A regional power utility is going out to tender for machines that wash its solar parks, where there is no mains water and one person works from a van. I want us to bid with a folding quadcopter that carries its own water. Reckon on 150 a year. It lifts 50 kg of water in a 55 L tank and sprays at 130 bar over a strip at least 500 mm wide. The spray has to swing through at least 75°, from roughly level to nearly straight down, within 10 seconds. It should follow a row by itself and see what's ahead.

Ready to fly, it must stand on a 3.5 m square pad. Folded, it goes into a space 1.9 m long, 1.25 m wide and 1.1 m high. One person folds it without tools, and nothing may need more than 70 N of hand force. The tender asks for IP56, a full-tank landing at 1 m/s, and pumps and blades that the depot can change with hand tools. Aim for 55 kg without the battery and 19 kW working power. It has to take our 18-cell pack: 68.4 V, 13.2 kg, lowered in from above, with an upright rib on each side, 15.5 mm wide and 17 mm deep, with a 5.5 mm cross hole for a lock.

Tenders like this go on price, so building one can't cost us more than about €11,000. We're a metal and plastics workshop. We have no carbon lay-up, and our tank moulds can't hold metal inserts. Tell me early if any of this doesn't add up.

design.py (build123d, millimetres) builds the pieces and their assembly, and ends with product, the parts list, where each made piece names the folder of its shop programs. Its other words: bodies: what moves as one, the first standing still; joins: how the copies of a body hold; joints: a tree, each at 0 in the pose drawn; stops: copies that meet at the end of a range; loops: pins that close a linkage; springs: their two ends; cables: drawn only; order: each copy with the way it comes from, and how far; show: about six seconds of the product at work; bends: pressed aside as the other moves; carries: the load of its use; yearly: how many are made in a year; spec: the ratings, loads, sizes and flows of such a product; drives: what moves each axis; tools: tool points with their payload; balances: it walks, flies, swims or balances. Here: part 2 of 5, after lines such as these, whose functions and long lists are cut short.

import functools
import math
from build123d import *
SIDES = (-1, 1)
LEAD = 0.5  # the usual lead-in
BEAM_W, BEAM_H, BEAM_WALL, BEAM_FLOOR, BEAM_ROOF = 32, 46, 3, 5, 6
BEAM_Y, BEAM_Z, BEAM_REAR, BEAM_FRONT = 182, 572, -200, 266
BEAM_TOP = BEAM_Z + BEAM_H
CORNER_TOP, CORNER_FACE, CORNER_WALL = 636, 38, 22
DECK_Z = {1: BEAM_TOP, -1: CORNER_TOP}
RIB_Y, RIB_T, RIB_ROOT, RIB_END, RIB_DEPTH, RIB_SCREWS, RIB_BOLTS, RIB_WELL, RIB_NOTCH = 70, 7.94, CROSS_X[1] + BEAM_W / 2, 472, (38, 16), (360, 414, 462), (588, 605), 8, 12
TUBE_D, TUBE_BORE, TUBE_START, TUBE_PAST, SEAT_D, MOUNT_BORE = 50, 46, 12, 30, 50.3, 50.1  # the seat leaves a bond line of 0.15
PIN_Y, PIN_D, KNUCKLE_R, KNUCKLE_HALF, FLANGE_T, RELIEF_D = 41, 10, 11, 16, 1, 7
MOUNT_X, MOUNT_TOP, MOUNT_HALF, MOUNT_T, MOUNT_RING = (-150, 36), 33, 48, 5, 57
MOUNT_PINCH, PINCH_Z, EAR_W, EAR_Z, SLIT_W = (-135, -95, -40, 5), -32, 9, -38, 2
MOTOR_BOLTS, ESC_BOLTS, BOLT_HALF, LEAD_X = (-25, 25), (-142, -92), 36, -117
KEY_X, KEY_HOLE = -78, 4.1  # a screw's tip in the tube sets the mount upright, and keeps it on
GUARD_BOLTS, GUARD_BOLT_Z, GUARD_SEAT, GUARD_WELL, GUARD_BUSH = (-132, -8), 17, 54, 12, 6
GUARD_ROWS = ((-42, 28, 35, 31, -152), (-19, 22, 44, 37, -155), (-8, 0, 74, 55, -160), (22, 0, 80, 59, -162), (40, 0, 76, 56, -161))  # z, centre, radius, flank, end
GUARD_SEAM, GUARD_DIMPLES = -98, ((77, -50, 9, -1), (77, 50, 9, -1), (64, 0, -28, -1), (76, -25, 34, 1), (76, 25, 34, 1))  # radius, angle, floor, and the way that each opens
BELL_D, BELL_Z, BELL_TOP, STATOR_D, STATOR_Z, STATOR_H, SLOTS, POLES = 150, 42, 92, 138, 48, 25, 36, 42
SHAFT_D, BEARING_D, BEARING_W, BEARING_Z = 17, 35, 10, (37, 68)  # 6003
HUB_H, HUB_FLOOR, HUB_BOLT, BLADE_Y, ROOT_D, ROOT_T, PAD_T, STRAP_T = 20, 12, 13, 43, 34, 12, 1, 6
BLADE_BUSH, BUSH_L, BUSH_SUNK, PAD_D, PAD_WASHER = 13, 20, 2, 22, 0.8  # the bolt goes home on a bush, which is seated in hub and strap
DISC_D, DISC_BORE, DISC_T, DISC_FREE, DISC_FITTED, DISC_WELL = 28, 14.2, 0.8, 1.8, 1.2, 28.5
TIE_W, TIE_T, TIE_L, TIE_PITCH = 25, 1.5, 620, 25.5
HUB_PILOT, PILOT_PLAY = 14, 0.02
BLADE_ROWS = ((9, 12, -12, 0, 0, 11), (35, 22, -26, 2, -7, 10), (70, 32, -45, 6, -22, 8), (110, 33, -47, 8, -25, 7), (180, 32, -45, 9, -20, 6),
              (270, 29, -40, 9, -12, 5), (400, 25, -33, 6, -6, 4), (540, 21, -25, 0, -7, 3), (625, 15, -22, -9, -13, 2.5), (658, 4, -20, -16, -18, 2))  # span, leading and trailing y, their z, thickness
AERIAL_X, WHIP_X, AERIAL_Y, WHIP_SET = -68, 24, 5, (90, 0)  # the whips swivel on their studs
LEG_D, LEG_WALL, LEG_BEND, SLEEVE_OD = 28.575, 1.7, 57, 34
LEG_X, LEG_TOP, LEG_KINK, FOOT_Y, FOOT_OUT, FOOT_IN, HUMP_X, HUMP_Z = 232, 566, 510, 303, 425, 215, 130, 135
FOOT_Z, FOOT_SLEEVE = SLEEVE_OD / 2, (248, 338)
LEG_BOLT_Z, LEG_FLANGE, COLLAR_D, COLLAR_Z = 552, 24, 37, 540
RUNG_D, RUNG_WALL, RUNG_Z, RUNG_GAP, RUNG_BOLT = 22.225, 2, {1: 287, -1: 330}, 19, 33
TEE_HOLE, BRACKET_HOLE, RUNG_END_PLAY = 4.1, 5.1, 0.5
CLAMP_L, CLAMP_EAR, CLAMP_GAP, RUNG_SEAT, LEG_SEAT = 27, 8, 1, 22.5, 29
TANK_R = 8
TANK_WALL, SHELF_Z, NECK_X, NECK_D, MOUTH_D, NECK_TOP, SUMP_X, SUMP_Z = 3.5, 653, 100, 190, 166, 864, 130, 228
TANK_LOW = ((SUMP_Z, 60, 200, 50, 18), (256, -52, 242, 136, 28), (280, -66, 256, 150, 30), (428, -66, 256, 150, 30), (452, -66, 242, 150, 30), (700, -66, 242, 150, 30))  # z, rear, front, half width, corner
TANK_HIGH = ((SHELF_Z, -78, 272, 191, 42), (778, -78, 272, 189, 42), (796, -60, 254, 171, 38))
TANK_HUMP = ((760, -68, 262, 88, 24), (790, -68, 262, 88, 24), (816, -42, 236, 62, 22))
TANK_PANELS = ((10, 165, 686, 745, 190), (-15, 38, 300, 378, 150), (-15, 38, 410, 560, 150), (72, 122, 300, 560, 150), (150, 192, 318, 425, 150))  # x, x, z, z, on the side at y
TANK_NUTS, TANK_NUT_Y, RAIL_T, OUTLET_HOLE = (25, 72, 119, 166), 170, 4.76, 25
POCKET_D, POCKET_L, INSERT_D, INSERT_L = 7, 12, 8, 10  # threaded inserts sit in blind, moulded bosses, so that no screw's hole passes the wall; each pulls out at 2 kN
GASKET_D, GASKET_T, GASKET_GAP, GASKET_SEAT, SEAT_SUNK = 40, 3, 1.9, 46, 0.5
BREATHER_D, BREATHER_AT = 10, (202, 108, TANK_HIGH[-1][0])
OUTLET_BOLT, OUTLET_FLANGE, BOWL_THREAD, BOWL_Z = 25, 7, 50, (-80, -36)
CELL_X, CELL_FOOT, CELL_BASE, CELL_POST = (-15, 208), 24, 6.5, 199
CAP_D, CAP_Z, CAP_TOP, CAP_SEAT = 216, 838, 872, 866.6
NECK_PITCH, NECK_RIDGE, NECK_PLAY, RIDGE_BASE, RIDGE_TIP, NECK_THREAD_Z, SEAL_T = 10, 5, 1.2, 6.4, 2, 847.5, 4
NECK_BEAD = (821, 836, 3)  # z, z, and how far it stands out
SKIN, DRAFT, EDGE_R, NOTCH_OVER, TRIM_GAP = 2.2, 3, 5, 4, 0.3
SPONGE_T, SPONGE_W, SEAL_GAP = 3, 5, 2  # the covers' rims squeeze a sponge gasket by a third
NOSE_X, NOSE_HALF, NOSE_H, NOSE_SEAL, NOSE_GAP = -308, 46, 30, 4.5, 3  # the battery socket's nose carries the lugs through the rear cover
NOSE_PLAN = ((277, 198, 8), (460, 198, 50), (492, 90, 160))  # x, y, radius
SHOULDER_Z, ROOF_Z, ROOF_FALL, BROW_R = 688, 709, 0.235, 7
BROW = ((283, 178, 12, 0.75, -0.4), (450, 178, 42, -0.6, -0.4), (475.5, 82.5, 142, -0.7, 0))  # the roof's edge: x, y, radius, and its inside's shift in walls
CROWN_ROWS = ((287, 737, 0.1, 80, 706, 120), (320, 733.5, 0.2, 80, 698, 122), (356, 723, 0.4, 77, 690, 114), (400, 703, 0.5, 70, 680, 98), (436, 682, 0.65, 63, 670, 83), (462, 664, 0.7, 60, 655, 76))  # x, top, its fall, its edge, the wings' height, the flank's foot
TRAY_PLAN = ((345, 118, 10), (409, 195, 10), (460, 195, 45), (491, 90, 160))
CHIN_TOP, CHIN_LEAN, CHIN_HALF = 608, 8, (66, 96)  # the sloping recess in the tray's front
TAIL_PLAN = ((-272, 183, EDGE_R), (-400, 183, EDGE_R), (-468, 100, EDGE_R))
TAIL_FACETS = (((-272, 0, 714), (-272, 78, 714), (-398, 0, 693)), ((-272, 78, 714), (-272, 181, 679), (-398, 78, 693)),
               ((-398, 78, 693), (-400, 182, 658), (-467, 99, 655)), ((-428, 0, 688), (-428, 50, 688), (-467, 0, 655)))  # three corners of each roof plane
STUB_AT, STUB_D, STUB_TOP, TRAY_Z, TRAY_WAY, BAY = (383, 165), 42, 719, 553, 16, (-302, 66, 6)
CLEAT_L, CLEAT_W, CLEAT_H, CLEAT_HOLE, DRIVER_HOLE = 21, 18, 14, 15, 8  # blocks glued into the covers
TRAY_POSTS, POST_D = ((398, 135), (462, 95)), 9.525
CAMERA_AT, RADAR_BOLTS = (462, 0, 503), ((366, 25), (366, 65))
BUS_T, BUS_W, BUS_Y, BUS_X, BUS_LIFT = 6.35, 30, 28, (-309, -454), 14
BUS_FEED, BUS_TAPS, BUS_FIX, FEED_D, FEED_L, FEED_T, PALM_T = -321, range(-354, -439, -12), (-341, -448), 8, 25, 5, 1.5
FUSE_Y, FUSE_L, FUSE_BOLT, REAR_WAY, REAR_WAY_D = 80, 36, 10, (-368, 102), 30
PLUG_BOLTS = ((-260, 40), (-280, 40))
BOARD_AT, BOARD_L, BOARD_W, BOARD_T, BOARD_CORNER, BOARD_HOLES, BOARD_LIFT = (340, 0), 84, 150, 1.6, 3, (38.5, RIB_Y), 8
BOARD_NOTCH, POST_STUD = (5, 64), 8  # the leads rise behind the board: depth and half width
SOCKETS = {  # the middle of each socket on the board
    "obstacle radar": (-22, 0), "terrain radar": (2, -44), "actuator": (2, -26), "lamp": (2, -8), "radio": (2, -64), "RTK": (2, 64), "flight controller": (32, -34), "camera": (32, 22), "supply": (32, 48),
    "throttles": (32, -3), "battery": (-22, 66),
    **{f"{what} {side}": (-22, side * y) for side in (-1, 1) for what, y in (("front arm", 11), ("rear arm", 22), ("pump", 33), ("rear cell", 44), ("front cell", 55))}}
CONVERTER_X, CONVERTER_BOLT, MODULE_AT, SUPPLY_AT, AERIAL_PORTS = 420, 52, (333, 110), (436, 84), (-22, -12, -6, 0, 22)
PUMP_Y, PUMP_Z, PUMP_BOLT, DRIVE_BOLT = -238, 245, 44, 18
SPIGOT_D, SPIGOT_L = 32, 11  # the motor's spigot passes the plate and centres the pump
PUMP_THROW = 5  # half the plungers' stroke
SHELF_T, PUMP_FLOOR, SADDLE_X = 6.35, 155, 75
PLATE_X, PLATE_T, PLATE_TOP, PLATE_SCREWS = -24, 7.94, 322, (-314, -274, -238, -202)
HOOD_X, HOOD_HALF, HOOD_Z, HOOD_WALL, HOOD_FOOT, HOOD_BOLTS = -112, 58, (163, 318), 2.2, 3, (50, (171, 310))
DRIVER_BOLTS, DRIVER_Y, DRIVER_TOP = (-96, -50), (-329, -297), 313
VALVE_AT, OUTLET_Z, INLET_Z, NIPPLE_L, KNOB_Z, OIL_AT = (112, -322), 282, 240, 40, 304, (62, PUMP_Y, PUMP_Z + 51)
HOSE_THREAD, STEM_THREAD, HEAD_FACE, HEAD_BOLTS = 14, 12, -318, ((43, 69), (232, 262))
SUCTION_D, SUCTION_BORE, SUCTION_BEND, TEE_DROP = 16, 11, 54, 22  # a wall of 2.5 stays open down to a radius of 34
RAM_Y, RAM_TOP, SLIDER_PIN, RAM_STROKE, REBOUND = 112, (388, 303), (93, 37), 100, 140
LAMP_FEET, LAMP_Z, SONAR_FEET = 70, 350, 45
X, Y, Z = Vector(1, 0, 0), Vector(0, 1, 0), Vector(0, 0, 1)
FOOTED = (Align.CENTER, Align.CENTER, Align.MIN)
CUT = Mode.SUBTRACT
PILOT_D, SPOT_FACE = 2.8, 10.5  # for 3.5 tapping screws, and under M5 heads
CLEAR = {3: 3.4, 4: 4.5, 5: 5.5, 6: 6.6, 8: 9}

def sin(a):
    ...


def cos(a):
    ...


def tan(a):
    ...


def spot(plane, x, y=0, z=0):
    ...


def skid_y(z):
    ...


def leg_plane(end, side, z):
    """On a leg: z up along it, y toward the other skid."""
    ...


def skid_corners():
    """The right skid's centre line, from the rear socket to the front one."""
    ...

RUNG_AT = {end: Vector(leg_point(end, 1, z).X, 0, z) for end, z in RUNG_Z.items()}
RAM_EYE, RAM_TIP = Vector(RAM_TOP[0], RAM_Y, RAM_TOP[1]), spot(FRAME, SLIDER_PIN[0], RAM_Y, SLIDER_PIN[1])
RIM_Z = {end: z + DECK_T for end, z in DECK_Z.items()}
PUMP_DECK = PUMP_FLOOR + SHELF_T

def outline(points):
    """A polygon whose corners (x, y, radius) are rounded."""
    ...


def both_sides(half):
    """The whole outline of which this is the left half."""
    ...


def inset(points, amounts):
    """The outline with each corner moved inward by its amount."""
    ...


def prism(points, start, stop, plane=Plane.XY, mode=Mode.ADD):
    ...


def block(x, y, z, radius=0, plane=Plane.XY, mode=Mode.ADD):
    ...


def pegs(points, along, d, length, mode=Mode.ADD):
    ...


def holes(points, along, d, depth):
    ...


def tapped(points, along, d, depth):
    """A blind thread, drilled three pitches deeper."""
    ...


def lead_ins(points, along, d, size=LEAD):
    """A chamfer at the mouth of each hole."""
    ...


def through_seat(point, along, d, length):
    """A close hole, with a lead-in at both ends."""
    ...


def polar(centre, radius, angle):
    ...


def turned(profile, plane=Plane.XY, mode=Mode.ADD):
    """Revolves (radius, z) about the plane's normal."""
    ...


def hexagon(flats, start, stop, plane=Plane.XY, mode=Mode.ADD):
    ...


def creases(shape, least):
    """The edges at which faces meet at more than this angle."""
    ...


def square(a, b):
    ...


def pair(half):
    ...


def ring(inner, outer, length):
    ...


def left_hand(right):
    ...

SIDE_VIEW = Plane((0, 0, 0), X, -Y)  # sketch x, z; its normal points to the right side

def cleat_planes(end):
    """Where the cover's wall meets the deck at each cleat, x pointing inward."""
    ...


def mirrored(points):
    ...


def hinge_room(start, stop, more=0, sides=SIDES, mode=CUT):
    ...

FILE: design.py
# ---------------------------------------------------------------- propulsion units, from the motor's axis
def mount_extrusion(bore):
    under = MOUNT_TOP - MOUNT_T
    with BuildPart() as mount:
        with BuildSketch(Plane.YZ.offset(MOUNT_X[0])):
            Circle(MOUNT_RING / 2)
            add(outline([(y, z, *r) for z, y, *r in both_sides([(MOUNT_TOP, MOUNT_HALF, 2), (10, MOUNT_HALF, 1), (10, MOUNT_HALF - MOUNT_T, 1), (under, MOUNT_HALF - MOUNT_T, 1), (under, 16, 2), (20, 16), (-20, EAR_W), (EAR_Z, EAR_W, 1)])]))
            Circle(bore / 2, mode=CUT)
        extrude(amount=MOUNT_X[1] - MOUNT_X[0])
    return mount.part


def make_motor_mount():
    with BuildPart() as mount:
        add(mount_extrusion(MOUNT_BORE))
        lead_ins([(MOUNT_X[0], 0, 0)], X, MOUNT_BORE)
        block(MOUNT_X, pair(SLIT_W / 2), (EAR_Z, 0), mode=CUT)
        holes([(x, -EAR_W, PINCH_Z) for x in MOUNT_PINCH], Y, CLEAR[5], EAR_W)
        holes([(x, 0, PINCH_Z) for x in MOUNT_PINCH], Y, 5, EAR_W)
        on_top = lambda xs: [(x, y, MOUNT_TOP) for x in xs for y in pair(BOLT_HALF)]
        holes(on_top(MOTOR_BOLTS), -Z, CLEAR[6], MOUNT_T)
        holes(on_top(ESC_BOLTS), -Z, CLEAR[4], MOUNT_T)
        holes([(LEAD_X, y, MOUNT_TOP) for y in pair(BOLT_HALF - 3)], -Z, 16, MOUNT_T)
        for s in SIDES:
            holes([(x, s * MOUNT_HALF, GUARD_BOLT_Z) for x in GUARD_BOLTS], Y * -s, 4, MOUNT_T)
        holes([(KEY_X, 0, MOUNT_TOP)], -Z, 4, MOUNT_TOP)
        tapped([(x, AERIAL_Y, EAR_Z) for x in (AERIAL_X, WHIP_X)], Z, 4, 7)
    return mount.part


def guard_section(z, centre, radius, flank, end):
    with BuildSketch(Plane.XY.offset(z), mode=Mode.PRIVATE) as section:
        with BuildLine():
            cheek = (centre - radius * sin(25), radius * cos(25))
            ThreePointArc(cheek, (centre + radius, 0), (cheek[0], -cheek[1]))
            Polyline(cheek, (-95, flank), (end + 6, flank), (end, flank - 6), (end, 6 - flank), (end + 6, -flank), (-95, -flank), (cheek[0], -cheek[1]))
        make_face()
    return section.sketch.face()


@functools.cache
def guard_skin():
    with BuildPart() as skin:
        loft([guard_section(*row) for row in GUARD_ROWS], ruled=True)
        for radius, angle, z, way in GUARD_DIMPLES:
            with Locations(Plane((*polar((0, 0), radius, angle), z), z_dir=Z * way).location):
                Cone(2.6, 3.2, 24, align=FOOTED, mode=CUT)
        for s in SIDES:
            seam = [(s * (flank - 1.2), z) for z, _, _, flank, _ in GUARD_ROWS]
            prism([*seam, (s * 80, seam[-1][1]), (s * 80, seam[0][1])], GUARD_SEAM - 0.8, GUARD_SEAM + 0.8, Plane.YZ, CUT)
    return skin.part


@functools.cache
def guard_room():
    """What the mount, the tube and the motor take, all open upward and drafted."""
    plan = lambda z, half, rear, front, nose: Plane.XY.offset(z) * outline(both_sides([(rear, half, 3), (front, half, 8), (nose, half * 0.45, 8)]))
    rear, side = MOUNT_X[0] - 0.5, MOUNT_HALF + 0.1
    with BuildPart() as room:
        loft([plan(0, side, rear, 42, 66), plan(50, side + 1, rear - 1, 43, 67)], ruled=True)
        loft([plan(-30, 28, rear, 38, 50), plan(1, 31, rear - 0.7, 39, 51)], ruled=True)
        loft([plan(-50, 16, rear + 9, 38, 48), plan(-29, 17, rear + 8, 38.5, 49)], ruled=True)
        loft([Plane.YZ.offset(x) * outline([(-w - 1.2, 60), (-w + 0.7, -w, w - 2), (w - 0.7, -w, w - 2), (w + 1.2, 60)]) for x, w in ((-170, 26.5), (-145, 26.5))], ruled=True)
        turned([(0, MOUNT_TOP - 1), (71, MOUNT_TOP - 1), (71.6, 50), (0, 50)])
        prism([(-200, MOUNT_TOP - 1), (-66, MOUNT_TOP - 1), (-52, 50), (-200, 50)], -100, 100, SIDE_VIEW)
    return room.part


def make_motor_guard():
    with BuildPart() as guard:
        add(guard_skin())
        add(guard_room(), mode=CUT)
        for s in SIDES:
            holes([(x, s * GUARD_SEAT, GUARD_BOLT_Z) for x in GUARD_BOLTS], Y * s, GUARD_WELL, 40)
            holes([(x, s * GUARD_SEAT, GUARD_BOLT_Z) for x in GUARD_BOLTS], Y * -s, GUARD_BUSH, 10)
    return guard.part


def make_guard_bush():
    """Lets the screw go home on the mount without crushing the foam; its flange stands on z = 0."""
    with BuildPart() as bush:
        turned([(2.1, FLANGE_T), (5.5, FLANGE_T), (5.5, 0), (GUARD_BUSH / 2, 0), (GUARD_BUSH / 2, MOUNT_HALF - GUARD_SEAT), (2.1, MOUNT_HALF - GUARD_SEAT)])
    return bush.part


def motor_feet():
    return [(x, y, MOUNT_TOP) for x in MOTOR_BOLTS for y in pair(BOLT_HALF)]


def make_motor_base():
    low, high = BEARING_Z
    with BuildPart() as base:
        turned([(BEARING_D / 2, MOUNT_TOP), (70, MOUNT_TOP), (70, 38), (22, 38), (22, 59), (45, 59), (45, 52), (48, 52), (48, STATOR_Z + STATOR_H), (45, STATOR_Z + STATOR_H), (45, 63), (22, 63), (22, high + BEARING_W),
                (BEARING_D / 2, high + BEARING_W), (BEARING_D / 2, high), (15.5, high), (15.5, low + BEARING_W), (BEARING_D / 2, low + BEARING_W)])
        pegs(motor_feet(), Z, 12, 14)
        holes(motor_feet(), Z, 6, 13)
        with PolarLocations(60, 12):
            with Locations((0, 0, MOUNT_TOP)):
                Cylinder(6, 5, align=FOOTED, mode=CUT)
    return base.part


def make_motor_stator():
    with BuildPart() as stator:
        with BuildSketch(Plane.XY.offset(STATOR_Z)):
            Circle(53)
            with PolarLocations(60, SLOTS):
                Rectangle(17.9, 4.5)
            Circle(50.5, mode=CUT)
        extrude(amount=STATOR_H)
        turned([(48, 52), (51, 52), (51, STATOR_Z + STATOR_H), (48, STATOR_Z + STATOR_H)])
    return stator.part


def make_motor_winding():
    with BuildPart() as winding:
        with BuildSketch(Plane.XY.offset(STATOR_Z - 3)):
            with PolarLocations(60, SLOTS):
                Rectangle(13, 8.5)
        extrude(amount=STATOR_H + 6)
        turned([(52, STATOR_Z + STATOR_H + 1), (55, STATOR_Z + STATOR_H + 1), (55, STATOR_Z + STATOR_H + 4), (52, STATOR_Z + STATOR_H + 4)])
        with BuildSketch(Plane.XY.offset(STATOR_Z)):
            with PolarLocations(60, SLOTS):
                Rectangle(14, 4.5)
        extrude(amount=STATOR_H, mode=CUT)
    return winding.part


def make_motor_bell():
    r, top, pilot = BELL_D / 2, BELL_TOP, (HUB_PILOT - PILOT_PLAY) / 2
    with BuildPart() as bell:
        turned([(r - 2.5, BELL_Z), (r, BELL_Z), (r, top - 1), (r - 1, top), (pilot, top), (pilot, top + 5.5), (pilot - LEAD, top + 6), (0, top + 6), (0, 34), (11, 34), (11, BEARING_Z[0]), (SHAFT_D / 2, BEARING_Z[0]),
                (SHAFT_D / 2, BEARING_Z[1] + BEARING_W), (11, BEARING_Z[1] + BEARING_W), (11, 80), (26, 80), (30, top - 3), (r - 2.5, top - 3)])
        with BuildSketch(Plane.XY.offset(STATOR_Z)):  # magnets
            with PolarLocations(STATOR_D / 2 + 2.6, POLES):
                Rectangle(4, 8.5)
        extrude(amount=STATOR_H)
        with BuildSketch(Plane.XY.offset(top - 9)):  # vents
            with PolarLocations(r - 2, 16):
                Rectangle(10, 22)
        extrude(amount=5.5, mode=CUT)
        holes([(*p, top) for p in square(HUB_BOLT, HUB_BOLT)], -Z, 6, 11)
    return bell.part


def make_motor_bearing():
    return ring(SHAFT_D + 0.04, BEARING_D, BEARING_W)


def make_speed_controller():
    with BuildPart() as case:
        block((-154, -82), pair(51), (MOUNT_TOP, 64), 5)
        chamfer(case.faces().sort_by(Axis.Z)[-1].edges(), 4)
        for y in range(-40, 41, 10):
            block((-146, -98), (y - 1.5, y + 1.5), (64, 67))
        for s in SIDES:
            pegs([(-94, s * 51, 44)], Y * s, 7, 1.5)
            block((-146, -104), (50, 53), (s * 50 - 1.5, s * 50 + 1.5), 1, SIDE_VIEW, CUT)
        holes([(x, y, MOUNT_TOP) for x in ESC_BOLTS for y in pair(BOLT_HALF)], Z, 4, 9)
        for s, d in zip(SIDES, (9, 11)):  # the power plugs, of two sizes so that they can't be swapped
            pegs([(LEAD_X, s * (BOLT_HALF - 1), MOUNT_TOP)], -Z, d, 10)
    return case.part


def make_arm_light():
    with BuildPart() as lens:
        block(pair(36), (37, 60), (-166, -154), 6, Plane.YZ)
        fillet(lens.faces().sort_by(Axis.X)[0].edges(), 4)
    return lens.part


def bush_seats(z, way):
    mouths = [(0, y, z) for y in pair(BLADE_Y)]
    holes(mouths, way, BLADE_BUSH, BUSH_SUNK)
    lead_ins(mouths, way, BLADE_BUSH, 0.3)


def make_propeller_hub():
    with BuildPart() as hub:
        quarter = [(23, 17, 20), (ROOT_D / 2, 30, 20), (ROOT_D / 2, BLADE_Y + ROOT_D / 2, 16)]
        prism(both_sides([*quarter, *[(-x, y, r) for x, y, r in quarter[::-1]]]), 0, HUB_H)
        block(pair(30), pair(24), (HUB_FLOOR, HUB_H), mode=CUT)
        through_seat((0, 0, 0), Z, HUB_PILOT, HUB_FLOOR)
        holes([(*p, 0) for p in square(HUB_BOLT, HUB_BOLT)], Z, CLEAR[6], HUB_H)
        holes([(0, y, 0) for y in pair(BLADE_Y)], Z, 8, HUB_H)
        holes([(0, y, HUB_H) for y in pair(BLADE_Y)], -Z, DISC_WELL, DISC_FITTED)
        bush_seats(HUB_H - DISC_FITTED, -Z)
    return hub.part


def make_blade_strap():
    with BuildPart() as strap:
        with BuildSketch():
            SlotCenterToCenter(2 * BLADE_Y, 22, rotation=90)
        extrude(amount=STRAP_T)
        block(pair(5.5), pair(28), (STRAP_T - 2, STRAP_T), 5, mode=CUT)
        holes([(0, y, 0) for y in pair(BLADE_Y)], Z, 8.2, STRAP_T)
        bush_seats(0, Z)
    return strap.part


def aerofoil(span, lead, trail, z_lead, z_trail, thick):
    nose, tail = Vector(span, lead, z_lead), Vector(span, trail, z_trail)
    chord = tail - nose
    up, camber = chord.cross(X).normalized(), 0.035 * chord.length * (span > 50)
    at = lambda u, side: nose + chord * u + up * (4 * camber * u * (1 - u) + side * (1.2 * thick * math.sqrt(u) * (1 - u) + 0.4 * u))
    stations = (1, 0.8, 0.55, 0.3, 0.12, 0.03)
    skin = Edge.make_spline([*[at(u, 1) for u in stations], nose, *[at(u, -1) for u in stations[::-1]]], parameters=[-math.sqrt(u) for u in stations] + [0] + [math.sqrt(u) for u in stations[::-1]])
    return Face(Wire([skin, Edge.make_line(at(1, -1), at(1, 1))]))


@functools.cache
def make_blade_ccw():
    """From its bolt, x along the span: 56 x 20 inch."""
    with BuildPart() as blade:
        loft([aerofoil(*row) for row in BLADE_ROWS])
        Cylinder(ROOT_D / 2, ROOT_T)
        holes([(0, 0, -ROOT_T / 2)], Z, BLADE_BUSH + 0.1, ROOT_T)
    return blade.part


def make_blade_cw():
    return left_hand(make_blade_ccw())


def make_blade_pad():
    return ring(BLADE_BUSH + 0.4, PAD_D, PAD_T)


def make_pad_washer():
    return ring(BLADE_BUSH + 0.2, PAD_D, PAD_WASHER)


def make_blade_spring():
    """At its free height, down from the washer: its rim stands in the well's floor by as much as it is squeezed."""
    rim, bore = DISC_D / 2, DISC_BORE / 2
    with BuildPart() as spring:  # DIN 2093, C 28
        turned([(bore, 0), (bore + 0.4, 0), (rim, DISC_T - DISC_FREE), (rim, -DISC_FREE), (rim - 0.4, -DISC_FREE), (bore, -DISC_T)])
    return spring.part


def make_blade_bush():
    return ring(8.05, BLADE_BUSH - 0.03, BUSH_L)


def make_blade_tie():
    """As it lies wound round a beam, which runs along x."""
    wound = TIE_T * round(TIE_L / (2 * (BEAM_W + BEAM_H + 4 * TIE_T)))
    with BuildPart() as tie:
        block(pair(BEAM_W / 2 + wound), (-wound, BEAM_H + wound), pair(TIE_W / 2), wound + 1.5, Plane.YZ)
        block(pair(BEAM_W / 2), (0, BEAM_H), pair(TIE_W / 2), 1.5, Plane.YZ, CUT)
    return tie.part


def make_aerial():
    with BuildPart() as aerial:
        turned([(0, 6), (2, 6), (2, 0), (4, 0), (4, -12), (3.2, -14), (3.2, -72), (4, -74), (4, -84, 3), (0, -84)])
        pegs([(0, 0, -3)], Y, 3.2, 7)  # its coaxial lead leaves here
    return aerial.part


def make_whip_aerial():
    with BuildPart() as aerial:
        turned([(0, 6), (2, 6), (2, 0), (4, 0), (4, -46), (0, -46)])
        with Locations((0, 0, -46)):
            Sphere(4.5)
        pegs([(0, 0, -46)], (-cos(35), 0, -sin(35)), 6.5, 48)
        pegs([(0, 0, -3)], Y, 3.2, 7)  # its coaxial lead leaves here
    return aerial.part


# ---------------------------------------------------------------- landing gear
def make_skid():
    corners = skid_corners()
    with BuildPart() as skid:
        with BuildLine() as line:
            last = corners[0]
            for a, b, c in zip(corners, corners[1:], corners[2:]):
                u, v = (b - a).normalized(), (c - b).normalized()
                reach = LEG_BEND * tan(u.get_angle(v) / 2)
                Line(last, b - u * reach)
                TangentArc(b - u * reach, last := b + v * reach, tangent=u)
            Line(last, corners[-1])
        with BuildSketch(Plane(corners[0], z_dir=-Z)):
            Circle(LEG_D / 2)
            Circle(LEG_D / 2 - LEG_WALL, mode=CUT)
        sweep(path=line.wire())
        holes([(x, -BEAM_Y - LEG_D / 2, LEG_BOLT_Z) for x in pair(LEG_X)], Y, CLEAR[5], LEG_D)
    return skid.part


def make_leg_socket():
    """Its origin is on the face that bears on the airframe."""
    floor, mouth, bolt = LEG_TOP - BEAM_Z, COLLAR_Z - BEAM_Z, LEG_BOLT_Z - BEAM_Z
    with BuildPart() as socket:
        block(pair(LEG_FLANGE + 7), pair(COLLAR_D / 2 + 1), (floor, 0), 8)
        pegs([(0, 0, floor)], -Z, COLLAR_D, floor - mouth)
        holes([(0, 0, mouth)], Z, LEG_SEAT, floor - mouth)
        lead_ins([(0, 0, mouth)], Z, LEG_SEAT, 3 * LEAD)
        holes([(x, 0, 0) for x in pair(LEG_FLANGE)], -Z, CLEAR[6], -floor)
        holes([(0, -COLLAR_D / 2, bolt)], Y, CLEAR[5], COLLAR_D)
        for s in SIDES:
            holes([(0, s * (COLLAR_D / 2 - 1), bolt)], Y * s, SPOT_FACE, 1)
    return socket.part


def make_foot_sleeve():
    return ring(LEG_D, SLEEVE_OD, FOOT_SLEEVE[1] - FOOT_SLEEVE[0])


def make_skid_bumper():
    with BuildPart() as bumper:
        turned([(LEG_D / 2, -30), (19, -30), *[p for z in (-24, -10, 4, 18) for p in ((19, z - 2), (22, z, 1.5), (22, z + 6, 1.5), (19, z + 8))], (19, 30), (LEG_D / 2, 30)])
    return bumper.part


def clamp_bolt(d):
    return round(d / 2 + 6)


def clamp_cap(d):
    """The half of a tube clamp that lies on -y; the tube runs along z."""
    with BuildPart() as cap:
        with BuildSketch(Plane.XY.offset(-CLAMP_L / 2)):
            Circle(d / 2 + 2.5)
            RectangleRounded(2 * clamp_bolt(d) + 10, 2 * (CLAMP_GAP + CLAMP_EAR), 1.5)
            Circle(d / 2, mode=CUT)
            with Locations((0, -CLAMP_GAP)):
                Rectangle(80, 40, align=(Align.CENTER, Align.MIN), mode=CUT)
        extrude(amount=CLAMP_L)
        holes([(x, 0, 0) for x in pair(clamp_bolt(d))], -Y, CLEAR[4], 12)
    return cap.part


def make_leg_cap():
    return clamp_cap(LEG_D)


def make_rung_cap():
    return clamp_cap(RUNG_D)


TEE = leg_plane(1, -1, RUNG_Z[1])
TEE_WAY, TEE_MID = Vector(0, TEE.y_dir.Y, TEE.z_dir.Y), 7


def make_rung_tee():
    """Sits on a leg, which runs along z, and takes the end of a cross tube."""
    ear = clamp_bolt(LEG_D) + 5
    with BuildPart() as tee:
        prism([(-ear, CLAMP_GAP), (ear, CLAMP_GAP), (ear, 11, 1.5), (15, 11, 2), (15, 43, 5), (-15, 43, 5), (-15, 11, 2), (-ear, 11, 1.5)], TEE_MID - 18, TEE_MID + 18)
        holes([(0, 0, -20)], Z, LEG_D, 60)
        holes([TEE_WAY * RUNG_GAP], TEE_WAY, RUNG_SEAT, 40)
        holes([TEE_WAY * RUNG_BOLT - X * 15], X, TEE_HOLE, 30)
        holes([(x, 0, TEE_MID) for x in pair(clamp_bolt(LEG_D))], Y, 4, 11)
    return tee.part


def rung(end):
    """A cross tube along y; the holes at its ends lie along x."""
    reach = skid_y(RUNG_Z[end])
    half = reach - RUNG_GAP - RUNG_END_PLAY
    with BuildPart() as tube:
        pegs([(0, -half, 0)], Y, RUNG_D, 2 * half)
        holes([(0, -half, 0)], Y, RUNG_D - 2 * RUNG_WALL, 2 * half)
        holes([(-RUNG_D / 2, y, 0) for y in pair(reach - RUNG_BOLT)], X, TEE_HOLE, RUNG_D)
        if end > 0:
            across = FRONT_RUNG.to_local_coords(RAM_BRACKET.origin + RAM_BRACKET.z_dir) - Y * RAM_Y
            holes([Y * RAM_Y - across * RUNG_D / 2], across, BRACKET_HOLE, RUNG_D)
    return tube.part


FRONT_RUNG, REAR_RUNG = [Plane(RUNG_AT[end], way, way.cross(Y)) for end in (1, -1) for way in [leg_plane(end, -1, RUNG_Z[end]).x_dir]]
RAM_REACH = RAM_EYE - RUNG_AT[1] - Y * RAM_Y
RAM_BRACKET = Plane(RUNG_AT[1] + Y * RAM_Y, RAM_REACH, RAM_REACH.cross(Y))


def make_front_rung():
    return rung(1)


def make_rear_rung():
    return rung(-1)


# ---------------------------------------------------------------- tank
def tank_part(rows, wall):
    """A loft through chamfered sections, rounded on all edges; with a wall, each row moves in square to the faces that meet there."""
    sections = []
    for k, (z, rear, front, half, corner) in enumerate(rows):
        slopes = [math.atan2(b[3] - a[3], b[0] - a[0]) for a, b in (rows[j:j + 2] for j in (k - 1, k) if 0 <= j < len(rows) - 1)]
        below, above = math.pi / 2 if k == 0 else slopes[0], -math.pi / 2 if k == len(rows) - 1 else slopes[-1]
        mean, reach = (below + above) / 2, wall / math.cos((below - above) / 2)
        plan = both_sides([(rear, half - corner, 16), (rear + corner, half, 16), (front - corner, half, 16), (front, half - corner, 16)])
        sections.append(Plane.XY.offset(z + reach * math.sin(mean)) * outline(inset(plan, reach * math.cos(mean))))
    with BuildPart() as part:
        loft(sections, ruled=True)
        fillet(creases(part.part, 12), TANK_R - wall)
    return part.part


@functools.cache
def tank_body(wall=0):
    """The tank's outside, or with a wall its inside."""
    with BuildPart() as body:
        for rows in (TANK_LOW, TANK_HIGH):
            add(tank_part(rows, wall))
        fillet(creases(body.part, 60).filter_by_position(Axis.Z, SHELF_Z + wall - 0.01, SHELF_Z + wall + 0.01), 3 + wall)
        neck, root = NECK_D / 2 - wall, TANK_HIGH[-1][0] - wall
        turned([(0, root - 2), (neck + 9, root - 2), (neck + 9, root - 0.5), (neck, root + 0.8, 3 + wall), (neck, NECK_TOP - wall, 1.5 + TANK_WALL - wall), (0, NECK_TOP - wall)], Plane((NECK_X, 0, 0)))
        add(tank_part(TANK_HUMP, wall))
        fillet(creases(body.part, 50).filter_by_position(Axis.Z, root + 5, NECK_THREAD_Z), 2 + wall)
        (low, high, out), slope = NECK_BEAD, wall * tan(22.5)
        turned([(0, low + slope - 1), (neck - 1, low + slope - 1), (neck + out, low + slope + out), (neck + out, high - slope - out), (neck - 1, high - slope + 1), (0, high - slope + 1)], Plane((NECK_X, 0, 0)))
        for x0, x1, z0, z1, y in TANK_PANELS:
            for s in SIDES:
                grow = wall * tan(22.5)
                loft([SIDE_VIEW.offset(s * at) * outline([(x0 - g, z0 - g, 8 + g), (x1 + g, z0 - g, 8 + g), (x1 + g, z1 + g, 8 + g), (x0 - g, z1 + g, 8 + g)])
                      for at, g in ((y - 3 - wall, grow - 3), (y + 3 - wall, grow + 3))], ruled=True, mode=CUT)
    return body.part

def neck_thread(x, root, tip, z, foot=RIDGE_BASE, crest=RIDGE_TIP):
    """One turn of the filler's thread, from its root radius to its tip radius; both ends run 6 degrees past the mould's parting."""
    sunk, base = root + (root - tip) / 5, foot + (foot - crest) / 5
    section = Plane((x, 0, z), X, -Y) * outline([(sunk, -base / 2), (tip, -crest / 2), (tip, crest / 2), (sunk, base / 2)])
    helix = Edge.make_helix(NECK_PITCH, NECK_PITCH * 372 / 360, root, center=(x, 0, z))
    add(sweep(section, helix, is_frenet=True, mode=Mode.PRIVATE).rotate(Axis((x, 0, 0), Z), -6))


@functools.cache
def tank_skin():
    with BuildPart() as skin:
        add(tank_body())
        neck_thread(NECK_X, NECK_D / 2, NECK_D / 2 + NECK_RIDGE, NECK_THREAD_Z)
    return skin.part


def tank_nuts():
    return mirrored([(x, TANK_NUT_Y, SHELF_Z) for x in TANK_NUTS])


def outlet_nuts():
    return [(SUMP_X + x, y, SUMP_Z) for x, y in square(OUTLET_BOLT, OUTLET_BOLT)]


@functools.cache
def tank_room():
    """The inside, where the melt has covered each pocket's pin with a wall's thickness, and has sunk a little behind the thread."""
    r, top, neck = POCKET_D / 2 + TANK_WALL, POCKET_L + TANK_WALL, NECK_D / 2 - TANK_WALL
    with BuildPart() as room:
        add(tank_body(TANK_WALL))
        for point in tank_nuts() + outlet_nuts():
            turned([(0, 0), (r + 3, 0), (r + 3, TANK_WALL), (r, TANK_WALL, 2), (r, top, 5), (0, top)], Plane(point), CUT)
        neck_thread(NECK_X, neck, neck + 1, NECK_THREAD_Z, 4.5, 1)
    return room.part


def make_tank():
    with BuildPart() as tank:
        add(tank_skin())
        add(tank_room(), mode=CUT)
        holes(tank_nuts() + outlet_nuts(), Z, POCKET_D, POCKET_L)
        holes([(NECK_X, 0, NECK_TOP)], -Z, MOUTH_D, 6)
        holes([BREATHER_AT], -Z, BREATHER_D, 6)
        holes([(SUMP_X, 0, SUMP_Z)], Z, OUTLET_HOLE, 6)
        holes([(SUMP_X, 0, SUMP_Z)], Z, GASKET_SEAT, SEAT_SUNK)
    return tank.part


def make_tank_cap():
    """Its origin is on the neck's axis."""
    r, bore = CAP_D / 2, NECK_D / 2 + NECK_RIDGE + NECK_PLAY
    under = RIDGE_TIP + (RIDGE_BASE - RIDGE_TIP) * (1 - NECK_PLAY / NECK_RIDGE) / 2 + 0.1  # its thread bears under the neck's
    with BuildPart() as cap:
        turned([(0, 846), (50, 846), (76, CAP_TOP + 2), (86, CAP_TOP + 2), (88, CAP_TOP - 2), (r - 4, CAP_TOP - 2), (r - 1, CAP_TOP - 8), (r, CAP_Z), (bore + 1.5, CAP_Z), (bore, CAP_Z + 1.5),
                (bore, CAP_SEAT), (84, CAP_SEAT), (82, CAP_TOP - 1), (77.3, CAP_TOP - 1), (51.3, 843), (0, 843)])
        neck_thread(0, bore, bore - NECK_RIDGE, NECK_THREAD_Z - under)
        prism([(-51, 845), (51, 845), (76, CAP_TOP + 1), (-76, CAP_TOP + 1)], -3, 3, SIDE_VIEW)  # grip
        for angle in range(30, 360, 60):
            prism([(86, CAP_TOP - 3), (r - 2, CAP_TOP - 6), (r - 2, CAP_TOP + 6, 2), (86, CAP_TOP + 6, 2)], -5, 5, SIDE_VIEW.rotated((0, 0, angle)))
    return cap.part


def make_breather():
    """A duckbill that lets air in as the pumps draw, and no water out."""
    r = BREATHER_D / 2
    with BuildPart() as valve:
        turned([(0, 1.2), (r + 2, 1.2), (r + 2, 0), (r, 0), (r, -TANK_WALL), (r + 0.7, -TANK_WALL), (r - 0.3, -5.5), (r - 0.3, -16), (0, -16)])
        for s in SIDES:
            prism([(s * r, -6), (s * 0.8, -16), (s * r, -16)], -r, r, SIDE_VIEW, CUT)
        holes([(0, 0, 1.2)], -Z, BREATHER_D - 3, 7)
    return valve.part


def make_cap_seal():
    return ring(MOUTH_D + 4, NECK_D - 1, SEAL_T)


def make_tank_rail():
    """Under the tank's shoulder; its origin is on its underside, on the line of the tank's screws."""
    with BuildPart() as rail:
        block((CELL_X[0] - 22, CELL_X[1] + 22), (TANK_NUT_Y - CELL_POST - 8, 14), (0, RAIL_T), 5)
        holes([*[(x, 0, 0) for x in TANK_NUTS], *[(x, TANK_NUT_Y - CELL_POST, 0) for x in CELL_X]], Z, CLEAR[5], RAIL_T)
    return rail.part


def make_tank_nut():
    with BuildPart() as nut:
        turned([(2.5, 0), (INSERT_D / 2, 0), (INSERT_D / 2, INSERT_L - 1), (INSERT_D / 2 - 0.7, INSERT_L), (2.5, INSERT_L)])
    return nut.part


def make_load_cell():
    """From the beam's top; its post stands out to -y."""
    top, post = SHELF_Z - RAIL_T - BEAM_TOP, BEAM_Y - CELL_POST
    with BuildPart() as cell:
        block(pair(CELL_FOOT + 7), pair(14), (0, CELL_BASE), 3)
        block(pair(17), (-14, 12), (CELL_BASE, top - 12), 2)
        block(pair(10), (post - 7, 10), (top - 12, top), 3)
        holes([(x, -14, 13) for x in pair(7)], Y, 9, 26)
        holes([(x, 0, 0) for x in pair(CELL_FOOT)], Z, CLEAR[4], CELL_BASE)
        holes([(0, post, top)], -Z, 5, 11)
    return cell.part


def make_tank_outlet():
    """The water runs down its middle into the strainer, and up round it to the tee."""
    r, top, screws = BOWL_THREAD / 2, BOWL_Z[1], [(*p, 0) for p in square(OUTLET_BOLT, OUTLET_BOLT)]
    with BuildPart() as outlet:  # from the sump's underside
        turned([(0, TANK_WALL), (11.5, TANK_WALL), (12, TANK_WALL - LEAD), (12, -GASKET_GAP), (42, -GASKET_GAP), (42, -OUTLET_FLANGE), (r + 2, -OUTLET_FLANGE), (r + 2, top), (r, top), (r, top - 12), (0, top - 12)])
        pegs(screws, -Z, 9, GASKET_GAP)
        pegs([(0, -42, -TEE_DROP)], Y, 22, 84)
        turned([(11, -14), (r - 4, -14), (r - 4, top - 12), (11, top - 12)], mode=CUT)
        for s in SIDES:
            holes([(0, s * 42, -TEE_DROP)], Y * -s, SUCTION_BORE, 27)
            holes([(0, s * 42, -TEE_DROP)], Y * -s, SUCTION_D, 16)
        holes([(0, 0, TANK_WALL)], -Z, 17, 60)
        holes(screws, -Z, CLEAR[5], OUTLET_FLANGE)
    return outlet.part


def make_outlet_gasket():
    return ring(24, GASKET_D, GASKET_T)


def make_strainer():
    floor, top = BOWL_Z[0] + 3, BOWL_Z[1] - 6
    with BuildPart() as strainer:
        turned([(0, floor), (14, floor), (14, top), (11, top), (11, floor + 2), (0, floor + 2)])
        for z in range(floor + 7, top - 9, 8):
            for way in (X, Y):
                holes([Vector(0, 0, z) - way * 15], way, 6.5, 30)
    return strainer.part


def make_filter_bowl():
    r, (floor, top) = BOWL_THREAD / 2, BOWL_Z
    with BuildPart() as bowl:
        turned([(0, floor), (r + 1, floor, 4), (r + 4, top - 16), (r + 4, top), (r, top), (r, top - 13), (r - 2, floor + 3, 2), (0, floor + 3)])
        block(pair(20), pair(2), (floor - 10, floor), 1.5)  # the wing that turns it
    return bowl.part


# ---------------------------------------------------------------- covers
def sloped(z, points):
    """The outline lifted onto a plane that falls with the canopy's roof, from height z at the canopy's rear."""
    x, stretch = NOSE_PLAN[0][0], math.hypot(1, ROOF_FALL)
    return Plane((x, 0, z), (1, 0, -ROOF_FALL), (ROOF_FALL, 0, 1)) * outline([((p[0] - x) * stretch, *p[1:]) for p in points])


def drafted(plan, z):
    """Where the drafted walls that rise from the canopy's rim meet such a plane."""
    points = plan
    for _ in range(3):
        points = inset(plan, [(z - ROOF_FALL * (p[0] - NOSE_PLAN[0][0]) - RIM_Z[1]) * tan(DRAFT) for p in points])
    return z, points


def between(a, b, share):
    """Two numbers, or two like lists of them, blended."""
    return [between(p, q, share) for p, q in zip(a, b)] if isinstance(a, (list, tuple)) else a + (b - a) * share


def crown_section(x, top, fall, edge, valley, foot, wall):
    """Flat on top, and sweeping down into the wings; it leans with the draft."""
    top, valley, plane = top - wall * 0.95 * math.hypot(1, fall), valley - wall * math.hypot(1, ROOF_FALL), Plane((x, 0, ROOF_Z), Y, (1, 0, -tan(DRAFT + 2)))
    half = [(top, edge - wall * 0.3, 14 - wall), (valley + 3, foot - wall * 0.3, 55 + wall), (valley - 3, foot + 42), (valley - 12, foot + 42)]
    return plane * outline([(y, z - ROOF_Z, *r) for z, y, *r in both_sides(half)])


def rim_section(plan, rim, skirt, up=1):
    """The cover's widest section. It is trimmed just short of the deck; a forming tool runs on by a skirt."""
    return Plane.XY.offset(rim - up * skirt) * outline(inset(plan, -skirt * tan(DRAFT)))


@functools.cache
def canopy_body(wall=0, skirt=-SEAL_GAP):
    """The canopy's outside, or with a wall its inside."""
    plan = inset(both_sides(NOSE_PLAN), wall)
    shoulder = drafted(plan, SHOULDER_Z - wall * 0.3)
    brow = ROOF_Z - wall * 1.1, both_sides([(x + wall * dx, y + wall * dy, r - wall * 0.7) for x, y, r, dx, dy in BROW])
    below = between(brow, shoulder, (BROW_R - wall * 0.8) / 24)
    behind = brow[0], inset(both_sides([(x - wall * ROOF_FALL, y, r) for x, y, r, *_ in BROW]), BROW_R)
    rounding = [between(between(below, brow, k / 3), between(brow, behind, k / 3), k / 3) for k in range(4)]
    with BuildPart() as crown:
        loft([crown_section(row[0] + wall * (k == 0), *row[1:], wall) for k, row in enumerate(CROWN_ROWS)])
        fillet([edge for edge in crown.faces().sort_by(Axis.X)[0].edges() if edge.center().Z > ROOF_Z - 7], EDGE_R - wall)
    with BuildPart() as body:
        loft([rim_section(plan, RIM_Z[1], skirt), *[sloped(*row) for row in (shoulder, *rounding)]], ruled=True)
        add(crown.part)
        for s in SIDES:
            r = STUB_D / 2 - wall
            turned([(0, 645), (r + 3 - wall * 0.15, 645), (r - 1 + wall * 0.1, STUB_TOP - wall, EDGE_R - wall), (0, STUB_TOP - wall)], Plane((STUB_AT[0], s * STUB_AT[1], 0)))
    return body.part


def make_canopy():
    with BuildPart() as canopy:
        add(canopy_body())
        add(canopy_body(SKIN), mode=CUT)
        hinge_room(RIM_Z[1] - 1, CORNER_TOP + NOTCH_OVER)
    return canopy.part


@functools.cache
def make_arm_well_right():
    """Glued into the canopy, it walls and roofs the notch that the hinge stands in."""
    with BuildPart() as well:
        hinge_room(RIM_Z[1], CORNER_TOP + NOTCH_OVER + SKIN, SKIN, (-1,), Mode.ADD)
        hinge_room(RIM_Z[1], CORNER_TOP + NOTCH_OVER)
        add(canopy_body(SKIN), mode=Mode.INTERSECT)
    return well.part


def make_arm_well_left():
    return left_hand(make_arm_well_right())


@functools.cache
def tail_body(wall=0, skirt=-SEAL_GAP):
    """Drafted walls round the battery's socket, under a faceted roof; a sharp core grows by the edges' radius."""
    rim, plan = RIM_Z[-1], inset(both_sides([BAY, (TAIL_PLAN[0][0], BAY[1]), *[p[:2] for p in TAIL_PLAN]]), EDGE_R)
    with BuildPart() as body:
        loft([rim_section(plan, rim, 20), Plane.XY.offset(rim + 100) * outline(inset(plan, 100 * tan(DRAFT)))], ruled=True)
        for facet in TAIL_FACETS:
            for s in SIDES if facet[0][1] else (1,):
                a, b, c = [Vector(x, s * y, z) for x, y, z in facet]
                split(bisect_by=Plane(a, z_dir=(b - a).cross(c - a) * s).offset(-EDGE_R), keep=Keep.BOTTOM)
        offset(amount=EDGE_R - wall)
        split(bisect_by=Plane.XY.offset(rim - skirt))
    return body.part


def make_rear_cover():
    with BuildPart() as cover:
        add(tail_body())
        add(tail_body(SKIN), mode=CUT)
        block((BAY[0] - 12, -280), pair(NOSE_HALF + NOSE_GAP), (RIM_Z[-1] - 1, RIM_Z[-1] + NOSE_H + NOSE_GAP), mode=CUT)  # the socket's nose passes here
    return cover.part


def make_nose_seal():
    """Lies over the socket's nose, from the deck; the cover's notch squeezes it."""
    with BuildPart() as seal:
        block(pair(NOSE_HALF + NOSE_SEAL), (SPONGE_T, NOSE_H + NOSE_SEAL), (NOSE_X + 1, NOSE_X + 7), 0, Plane.YZ)
        block(pair(NOSE_HALF), (0, NOSE_H), (NOSE_X, NOSE_X + 8), 0, Plane.YZ, CUT)
    return seal.part


@functools.cache
def tray_body(wall=0, skirt=-TRIM_GAP):
    plan = inset(both_sides(TRAY_PLAN), wall)
    with BuildPart() as body:
        loft([*[Plane.XY.offset(z) * outline(inset(plan, by)) for z, by in ((TRAY_Z + wall, 11 - wall * 0.6), (TRAY_Z + 9 + wall * 0.4, 3))], rim_section(plan, DECK_Z[1], skirt, -1)], ruled=True)
        chin = Plane((TRAY_PLAN[-1][0], 0, CHIN_TOP), Y, (cos(CHIN_LEAN), 0, -sin(CHIN_LEAN)))
        loft([chin.offset(out - wall) * outline([(y, z) for z, y in both_sides([(-70, CHIN_HALF[1] + out + 0.4 * wall), (0, CHIN_HALF[0] + out + 0.4 * wall)])]) for out in (0, 12)], ruled=True, mode=CUT)
    return body.part


def make_nose_tray():
    with BuildPart() as tray:
        add(tray_body())
        add(tray_body(SKIN), mode=CUT)
        holes([(*p, TRAY_Z) for p in (*mirrored(TRAY_POSTS), *RADAR_BOLTS, *mirrored([(CAMERA_AT[0], 28)]))], Z, CLEAR[4], SKIN)
        holes([(412, 0, TRAY_Z)], Z, TRAY_WAY, SKIN)  # cable hole
        holes([(*tuple(spot(p, CLEAT_HOLE))[:2], TRAY_Z) for p in cleat_planes(1)[2:]], Z, DRIVER_HOLE, SKIN)  # they drain it, and reach the canopy's screws
        for y in pair(RIB_Y):  # the ribs pass its rear wall
            block((RIB_ROOT, RIB_ROOT + 20), (y - RIB_NOTCH / 2, y + RIB_NOTCH / 2), (DECK_Z[1] - RIB_DEPTH[0], DECK_Z[1]), mode=CUT)
    return tray.part


def make_cleat():
    with BuildPart() as cleat:
        bevel = SPONGE_W - SKIN + SPONGE_T  # clears the gasket
        prism([(bevel, 0), (CLEAT_L, 0), (CLEAT_L, CLEAT_H), (CLEAT_H * tan(DRAFT), CLEAT_H), (bevel * tan(DRAFT), bevel)], -CLEAT_W / 2, CLEAT_W / 2, SIDE_VIEW)
        holes([(CLEAT_HOLE, 0, 0)], Z, PILOT_D, CLEAT_H)
    return cleat.part


def make_tray_post():
    with BuildPart() as post:
        length = DECK_Z[1] - TRAY_Z - SKIN
        Cylinder(POST_D / 2, length, align=FOOTED)
        tapped([(0, 0, 0)], Z, 4, 10)
        tapped([(0, 0, length)], -Z, 4, 10)
    return post.part


# ---------------------------------------------------------------- electrics and sensors
def make_battery_socket():
    deck = RIM_Z[-1]
    with BuildPart() as socket:
        block((-290, -250), pair(55), (deck, 684), 7)
        block((NOSE_X, -280), pair(NOSE_HALF), (deck + SEAL_GAP, deck + NOSE_H))
        for y in pair(50.5):  # posts that find the pack before the blades do
            turned([(0, 684), (3, 684), (3, 692), (1.2, 697), (0, 697)], Plane((-270, y, 0)))
        pegs([(-270, 55, deck + 10)], Y, 8, 5)  # the plug of its data contacts
        for y in (-30, 0, 30):
            block((-252, -249), (y - 1.5, y + 1.5), (deck + 4, 684), mode=CUT)
        block((-284, -256), pair(46), (672, 684), 3, mode=CUT)
        block((-280, -260), pair(2.5), (672, 682))  # data contacts
        holes([(*p, deck) for p in mirrored(PLUG_BOLTS)], Z, 4, 10)
    return socket.part


def make_battery_blades():
    with BuildPart() as blades:
        block((-281, -259), (4, 44), (672, 675))
        for y in (8, 18, 28, 38):
            block((-279, -261), (y - 1, y + 1), (675, 688))
    return blades.part


def make_battery_lug():
    with BuildPart() as lug:
        block((BUS_FEED - 11, NOSE_X), pair(BUS_W / 2), (0, FEED_T))
        holes([(BUS_FEED, 0, 0)], Z, CLEAR[8], FEED_T)
    return lug.part


def make_bus_bar():
    with BuildPart() as bar:
        block((BUS_X[1], BUS_X[0]), pair(BUS_W / 2), (0, BUS_T), 3)
        holes([(x, 0, 0) for x in BUS_TAPS], Z, 5, BUS_T)
        holes([(BUS_FEED, 0, 0)], Z, FEED_D, BUS_T)
        holes([(x, 0, 0) for x in BUS_FIX], Z, CLEAR[4], BUS_T)
    return bar.part


def make_bus_insulator():
    with BuildPart() as post:
        hexagon(12, 0, BUS_LIFT)
        holes([(0, 0, 0)], Z, 4, 4.5)
        holes([(0, 0, BUS_LIFT)], -Z, 4, 6.2)
    return post.part


def barrel(lead):
    """A lug's barrel, over its heat-shrink sleeve."""
    return lead + 2.5


def cable_lug(lead):
    with BuildPart() as lug:
        block((-5, 12), pair(5), (0, PALM_T), 2)
        pegs([(10, 0, barrel(lead) / 2)], X, barrel(lead), 12)
        holes([(13, 0, barrel(lead) / 2)], X, lead + 0.1, 9)
        holes([(0, 0, 0)], Z, 5.3, PALM_T)
    return lug.part


def make_fuse_holder():
    with BuildPart() as holder:
        block(pair(6.5), pair(FUSE_L / 2), (0, 21), 2)
        block(pair(5), pair(12), (21, 22.5), 2)
        holes([(0, y, 0) for y in pair(FUSE_BOLT)], Z, 4, 7)
    return holder.part


def make_cable_clamp():
    """Holds the harness against a side beam's inner face, which is at y = 0."""
    with BuildPart() as clamp:
        block((0, 13.5), (0, BEAM_H), pair(10), 2, Plane.YZ)
        block((1.2, 12.3), (1.2, BEAM_H - 1.2), pair(10), 1, Plane.YZ, CUT)
    return clamp.part


def board_plan():
    x, y, (depth, half) = BOARD_L / 2, BOARD_W / 2, BOARD_NOTCH
    return both_sides([(x, y, BOARD_CORNER), (-x, y, BOARD_CORNER), (-x, half, 1.5), (depth - x, half, 1.5)])


def make_signal_board():
    with BuildPart() as board:
        prism(board_plan(), 0, BOARD_T)
        holes([(*p, 0) for p in square(*BOARD_HOLES)], Z, 3.2, BOARD_T)
        holes([(SOCKETS["supply"][0] + x, SOCKETS["supply"][1] - 3.2, 0) for x in pair(6.2)], Z, 3, BOARD_T)  # the Mega-Fit header's pegs
    return board.part


def module(length, width, height):
    """A sealed module with a raised lid and a socket at each end."""
    with BuildPart() as case:
        block(pair(length / 2), pair(width / 2), (0, height - 3), 5)
        block(pair(length / 2 - 6), pair(width / 2 - 6), (height - 3, height), 3)
        for y in ((-width / 2 - 3, -width / 2), (width / 2, width / 2 + 3)):
            block(pair(length / 4), y, (4, height - 6))
    return case.part


def make_flight_controller():
    return module(56, 78, 24)


def make_radio_module():
    with BuildPart() as radio:
        add(module(60, 30, 18))
        pegs([(x, 15, 10) for x in AERIAL_PORTS], Y, 4.5, 5)
    return radio.part


def make_avionics_supply():
    return module(30, 40, 14)


def make_rtk_module():
    return module(60, 30, 16)


def make_converter():
    with BuildPart() as case:  # hangs under the deck
        block(pair(32), pair(CONVERTER_BOLT + 7), (-6, 0), 4)
        block(pair(32), pair(42), (-26, -6), 3)
        for x in range(-28, 29, 8):
            block((x - 1, x + 1), pair(40), (-32, -26))
        holes([(0, y, 0) for y in pair(CONVERTER_BOLT)], -Z, 4, 6)
    return case.part


def make_rtk_aerial():
    with BuildPart() as aerial:  # from the inside of its stub's top
        turned([(0, 0), (14, 0), (14, -46), (4, -46), (4, -52), (0, -52)])
    return aerial.part


def make_obstacle_radar():
    with BuildPart() as radar:
        block((305, 388), (0, 125), (452, TRAY_Z - 14), 8)
        fillet(radar.faces().sort_by(Axis.Z)[0].edges(), 6)
        block((357, 378), (12, 78), (TRAY_Z - 14, TRAY_Z), 3)
        holes([(*p, TRAY_Z) for p in RADAR_BOLTS], -Z, 4, 10)
    return radar.part


def make_camera_yoke():
    """From the camera's tilt axis."""
    top = TRAY_Z - CAMERA_AT[2]
    with BuildPart() as yoke:
        block((-22, 14), pair(38), (top - 12, top), 6)
        block(pair(13), pair(27), (26, top - 12), 3)
        for y in ((-27, -20), (20, 27)):
            prism([(-13, 27), (-13, -13, 12), (13, -13, 12), (13, 27)], *y, SIDE_VIEW)
        holes([(0, -25, 0)], Y, 8.1, 50)
        holes([(0, y, top) for y in pair(28)], -Z, 4, 10)
    return yoke.part


def make_camera_head():
    with BuildPart() as head:
        block(pair(16), pair(15), pair(19.9), 6, SIDE_VIEW)
        pegs([(0, -24.9, 0)], Y, 8, 49.8)
        pegs([(16, 0, 0)], X, 18, 5)
        holes([(21, 0, 0)], -X, 13, 2)
    return head.part


def saddle_foot(y, plane):
    """Half of a clamp on a cross tube; it reaches along the plane's y."""
    ear = clamp_bolt(RUNG_D)
    block(pair(ear + 5), (CLAMP_GAP, 18), (y - CLAMP_L / 2, y + CLAMP_L / 2), 0, plane)
    holes([spot(plane, 0, 0, y - CLAMP_L / 2)], plane.z_dir, RUNG_D, CLAMP_L)
    holes([spot(plane, x, 0, y) for x in pair(ear)], plane.y_dir, 4, 14)


FOOT_UP, FOOT_AHEAD = SIDE_VIEW, Plane((0, 0, 0), -Z, -Y)


def make_lamp_body():
    """From the middle of the front cross tube."""
    z = LAMP_Z - RUNG_Z[1]
    with BuildPart() as lamp:
        block(pair(143), (z - 33, z + 33), (-14, 14), 8, Plane.YZ)
        block(pair(137), (z - 27, z + 27), (8, 14), 5, Plane.YZ, CUT)
        for k in range(-3, 4):
            block((-26, -14), pair(130), (z + 8 * k - 1, z + 8 * k + 1))
        for y in pair(LAMP_FEET):
            block(pair(8), (y - 6, y + 6), (18, z - 33))
            saddle_foot(y, FOOT_UP)
    return lamp.part


def make_lamp_lens():
    z = LAMP_Z - RUNG_Z[1]
    with BuildPart() as lens:
        block(pair(137), (z - 27, z + 27), (8, 16), 5, Plane.YZ)
        holes([(16, y, z + dz) for y in range(-32, 33, 16) for dz in (-16, 0, 16)], -X, 13, 4)
        for s in SIDES:
            for dz in pair(11):
                block((s * 50, s * 126), (z + dz - 6, z + dz + 6), (13, 16), 5, Plane.YZ, CUT)
        pegs([(16, y, z + dz) for y, dz in square(131, 21)], X, 5, 1.5)  # its screws' heads
    return lens.part


def make_spray_controller():
    """From the middle of the front cross tube."""
    with BuildPart() as case:
        saddle_foot(0, FOOT_AHEAD)
        block((18, 50), pair(14), (-8, 0))
        block(pair(35), (-52, 0), (46, 72), 6, Plane.YZ)
        block(pair(39), (-56, 4), (50, 55), 6, Plane.YZ)
    return case.part


def make_terrain_radar():
    """From the middle of the rear cross tube."""
    with BuildPart() as radar:
        for y in pair(SONAR_FEET):
            saddle_foot(y, FOOT_UP)
        block((-52, 10), pair(SONAR_FEET + 9), (18, 22), 4)
        block((-52, -30), (-SONAR_FEET - 25, 10), (14, 70), 5)
    return radar.part


# ---------------------------------------------------------------- pump units, in the right one's place
def make_pump_saddle():
    ear = clamp_bolt(LEG_D)
    with BuildPart() as saddle:
        block(pair(ear + 5), (CLAMP_GAP, PUMP_FLOOR - HUMP_Z), pair(CLAMP_L / 2), 1)
        holes([(0, 0, -CLAMP_L / 2)], Z, LEG_D, CLAMP_L)
        holes([(x, 0, 0) for x in pair(ear)], Y, CLEAR[4], PUMP_FLOOR - HUMP_Z)
    return saddle.part


def make_pump_tray():
    with BuildPart() as tray:
        block((HOOD_X - 3, 105), (-330, -172), (PUMP_FLOOR, PUMP_DECK), 6)
        holes([(x, y - skid_y(HUMP_Z), PUMP_FLOOR) for x, y in square(SADDLE_X, clamp_bolt(LEG_D))], Z, 4, SHELF_T)
        holes([(PLATE_X - PLATE_T / 2, y, PUMP_FLOOR) for y in PLATE_SCREWS] + driver_screws(PUMP_FLOOR), Z, CLEAR[4], SHELF_T)
    return tray.part


def round_shaft(x, half):
    return [(x, PUMP_Y + y, PUMP_Z + z) for y, z in square(half, half)]


def hood_screws(x):
    return [(x, PUMP_Y + y, z) for y in pair(HOOD_BOLTS[0]) for z in HOOD_BOLTS[1]]


def driver_screws(z):
    return [(x, sum(DRIVER_Y) / 2, z) for x in DRIVER_BOLTS]


def make_pump_plate():
    with BuildPart() as plate:
        prism([(-326, PUMP_DECK), (-176, PUMP_DECK), (-176, PLATE_TOP, 5), (-296, PLATE_TOP, 5), (-326, 275, 5)], PLATE_X - PLATE_T, PLATE_X, Plane.YZ)
        holes([(PLATE_X, PUMP_Y, PUMP_Z)], -X, SPIGOT_D + 0.4, PLATE_T)
        holes(round_shaft(PLATE_X, PUMP_BOLT), -X, CLEAR[6], PLATE_T)
        holes(round_shaft(PLATE_X, DRIVE_BOLT), -X, CLEAR[5], PLATE_T)
        holes(hood_screws(PLATE_X), -X, 4, PLATE_T)
        tapped([(PLATE_X - PLATE_T / 2, y, PUMP_DECK) for y in PLATE_SCREWS], Z, 4, 12)
    return plate.part


PUMP_AXIS = Plane((PLATE_X, PUMP_Y, PUMP_Z), Y, X)


def make_pump_stator():
    r = (SPIGOT_D - PILOT_PLAY) / 2
    with BuildPart() as stator:
        turned([(7.05, SPIGOT_L), (r - LEAD, SPIGOT_L), (r, SPIGOT_L - LEAD), (r, -PLATE_T), (46, -PLATE_T), (46, -PLATE_T - 10), (24, -PLATE_T - 10), (24, -66), (7.05, -66)], PUMP_AXIS)
        with BuildSketch(PUMP_AXIS.offset(-66)):
            with PolarLocations(33, 18):
                Rectangle(20, 7)
        extrude(amount=42)
        holes(round_shaft(PLATE_X - PLATE_T, DRIVE_BOLT), -X, 5, 9.5)
    return stator.part


def make_pump_rotor():
    with BuildPart() as rotor:
        turned([(0, 34), (7, 34), (7, -66.1), (12, -66.1), (12, -69), (44.5, -69), (44.5, -20), (50, -20), (50, -73), (0, -73)], PUMP_AXIS)
        with BuildSketch(PUMP_AXIS.offset(-73)):
            with PolarLocations(31, 6):
                Circle(12)
        extrude(amount=4, mode=CUT)
        block((5.5, 8), pair(8), (10, 34), 0, PUMP_AXIS, CUT)  # the flat that drives the crankshaft
    return rotor.part


PLUNGERS, HEAD_ROOT = (30, 56, 82), PUMP_Y - 38


def head_bolts(y):
    return [(x, y, z) for x in HEAD_BOLTS[0] for z in HEAD_BOLTS[1]]


def nipple(z):
    return Vector(VALVE_AT[0], VALVE_AT[1] - NIPPLE_L, z)


def make_pump_crankshaft():
    with BuildPart() as crank:
        turned([(0, 12), (12.5, 12), (12.5, 42), (15, 42), (15, 44), (8, 44), (8, 114), (15, 114), (15, 116), (10, 116), (10, 124), (0, 124)], PUMP_AXIS)
        for k, x in enumerate(PLUNGERS):
            pegs([spot(PUMP_AXIS, *polar((0, 0), PUMP_THROW, 120 * k), x - PLATE_X - 7)], X, 28, 14)
        holes([spot(PUMP_AXIS, 0, 0, 12)], X, 14.04, 23)
        block((5.52, 8), pair(6), (12, 35), 0, PUMP_AXIS)  # the flat in its bore
    return crank.part


def make_pump_case():
    with BuildPart() as case:
        block(pair(52), pair(52), (0, 12), 14, PUMP_AXIS)
        turned([(0, 12), (44, 12), (34, 34), (0, 34)], PUMP_AXIS)
        block((-38, 52), (-48, 46), (32, 122), 14, PUMP_AXIS)
        turned([(0, 122), (30, 122), (30, 128, 2), (0, 128)], PUMP_AXIS)
        for x in range(14, 95, 13):
            block((x, x + 3), (PUMP_Y - 28, PUMP_Y + 46), (PUMP_Z + 46, PUMP_Z + 51))
        turned([(0, 0), (33, 0), (33, 5.5), (SPIGOT_D / 2, 5.5), (SPIGOT_D / 2, SPIGOT_L + 0.5), (12.55, SPIGOT_L + 0.5), (12.55, 41.9), (26, 41.9), (26, 116.1), (10.05, 116.1), (10.05, 125), (0, 125)], PUMP_AXIS, CUT)
        holes(round_shaft(PLATE_X, PUMP_BOLT), X, 6, 12)
        holes([(x, HEAD_ROOT, PUMP_Z) for x in PLUNGERS], Y, 12, 20)
        holes(head_bolts(HEAD_ROOT), Y, 6, 10)
        pegs([OIL_AT], -Z, 22, 6)
        holes([OIL_AT], -Z, STEM_THREAD, 30)
    return case.part
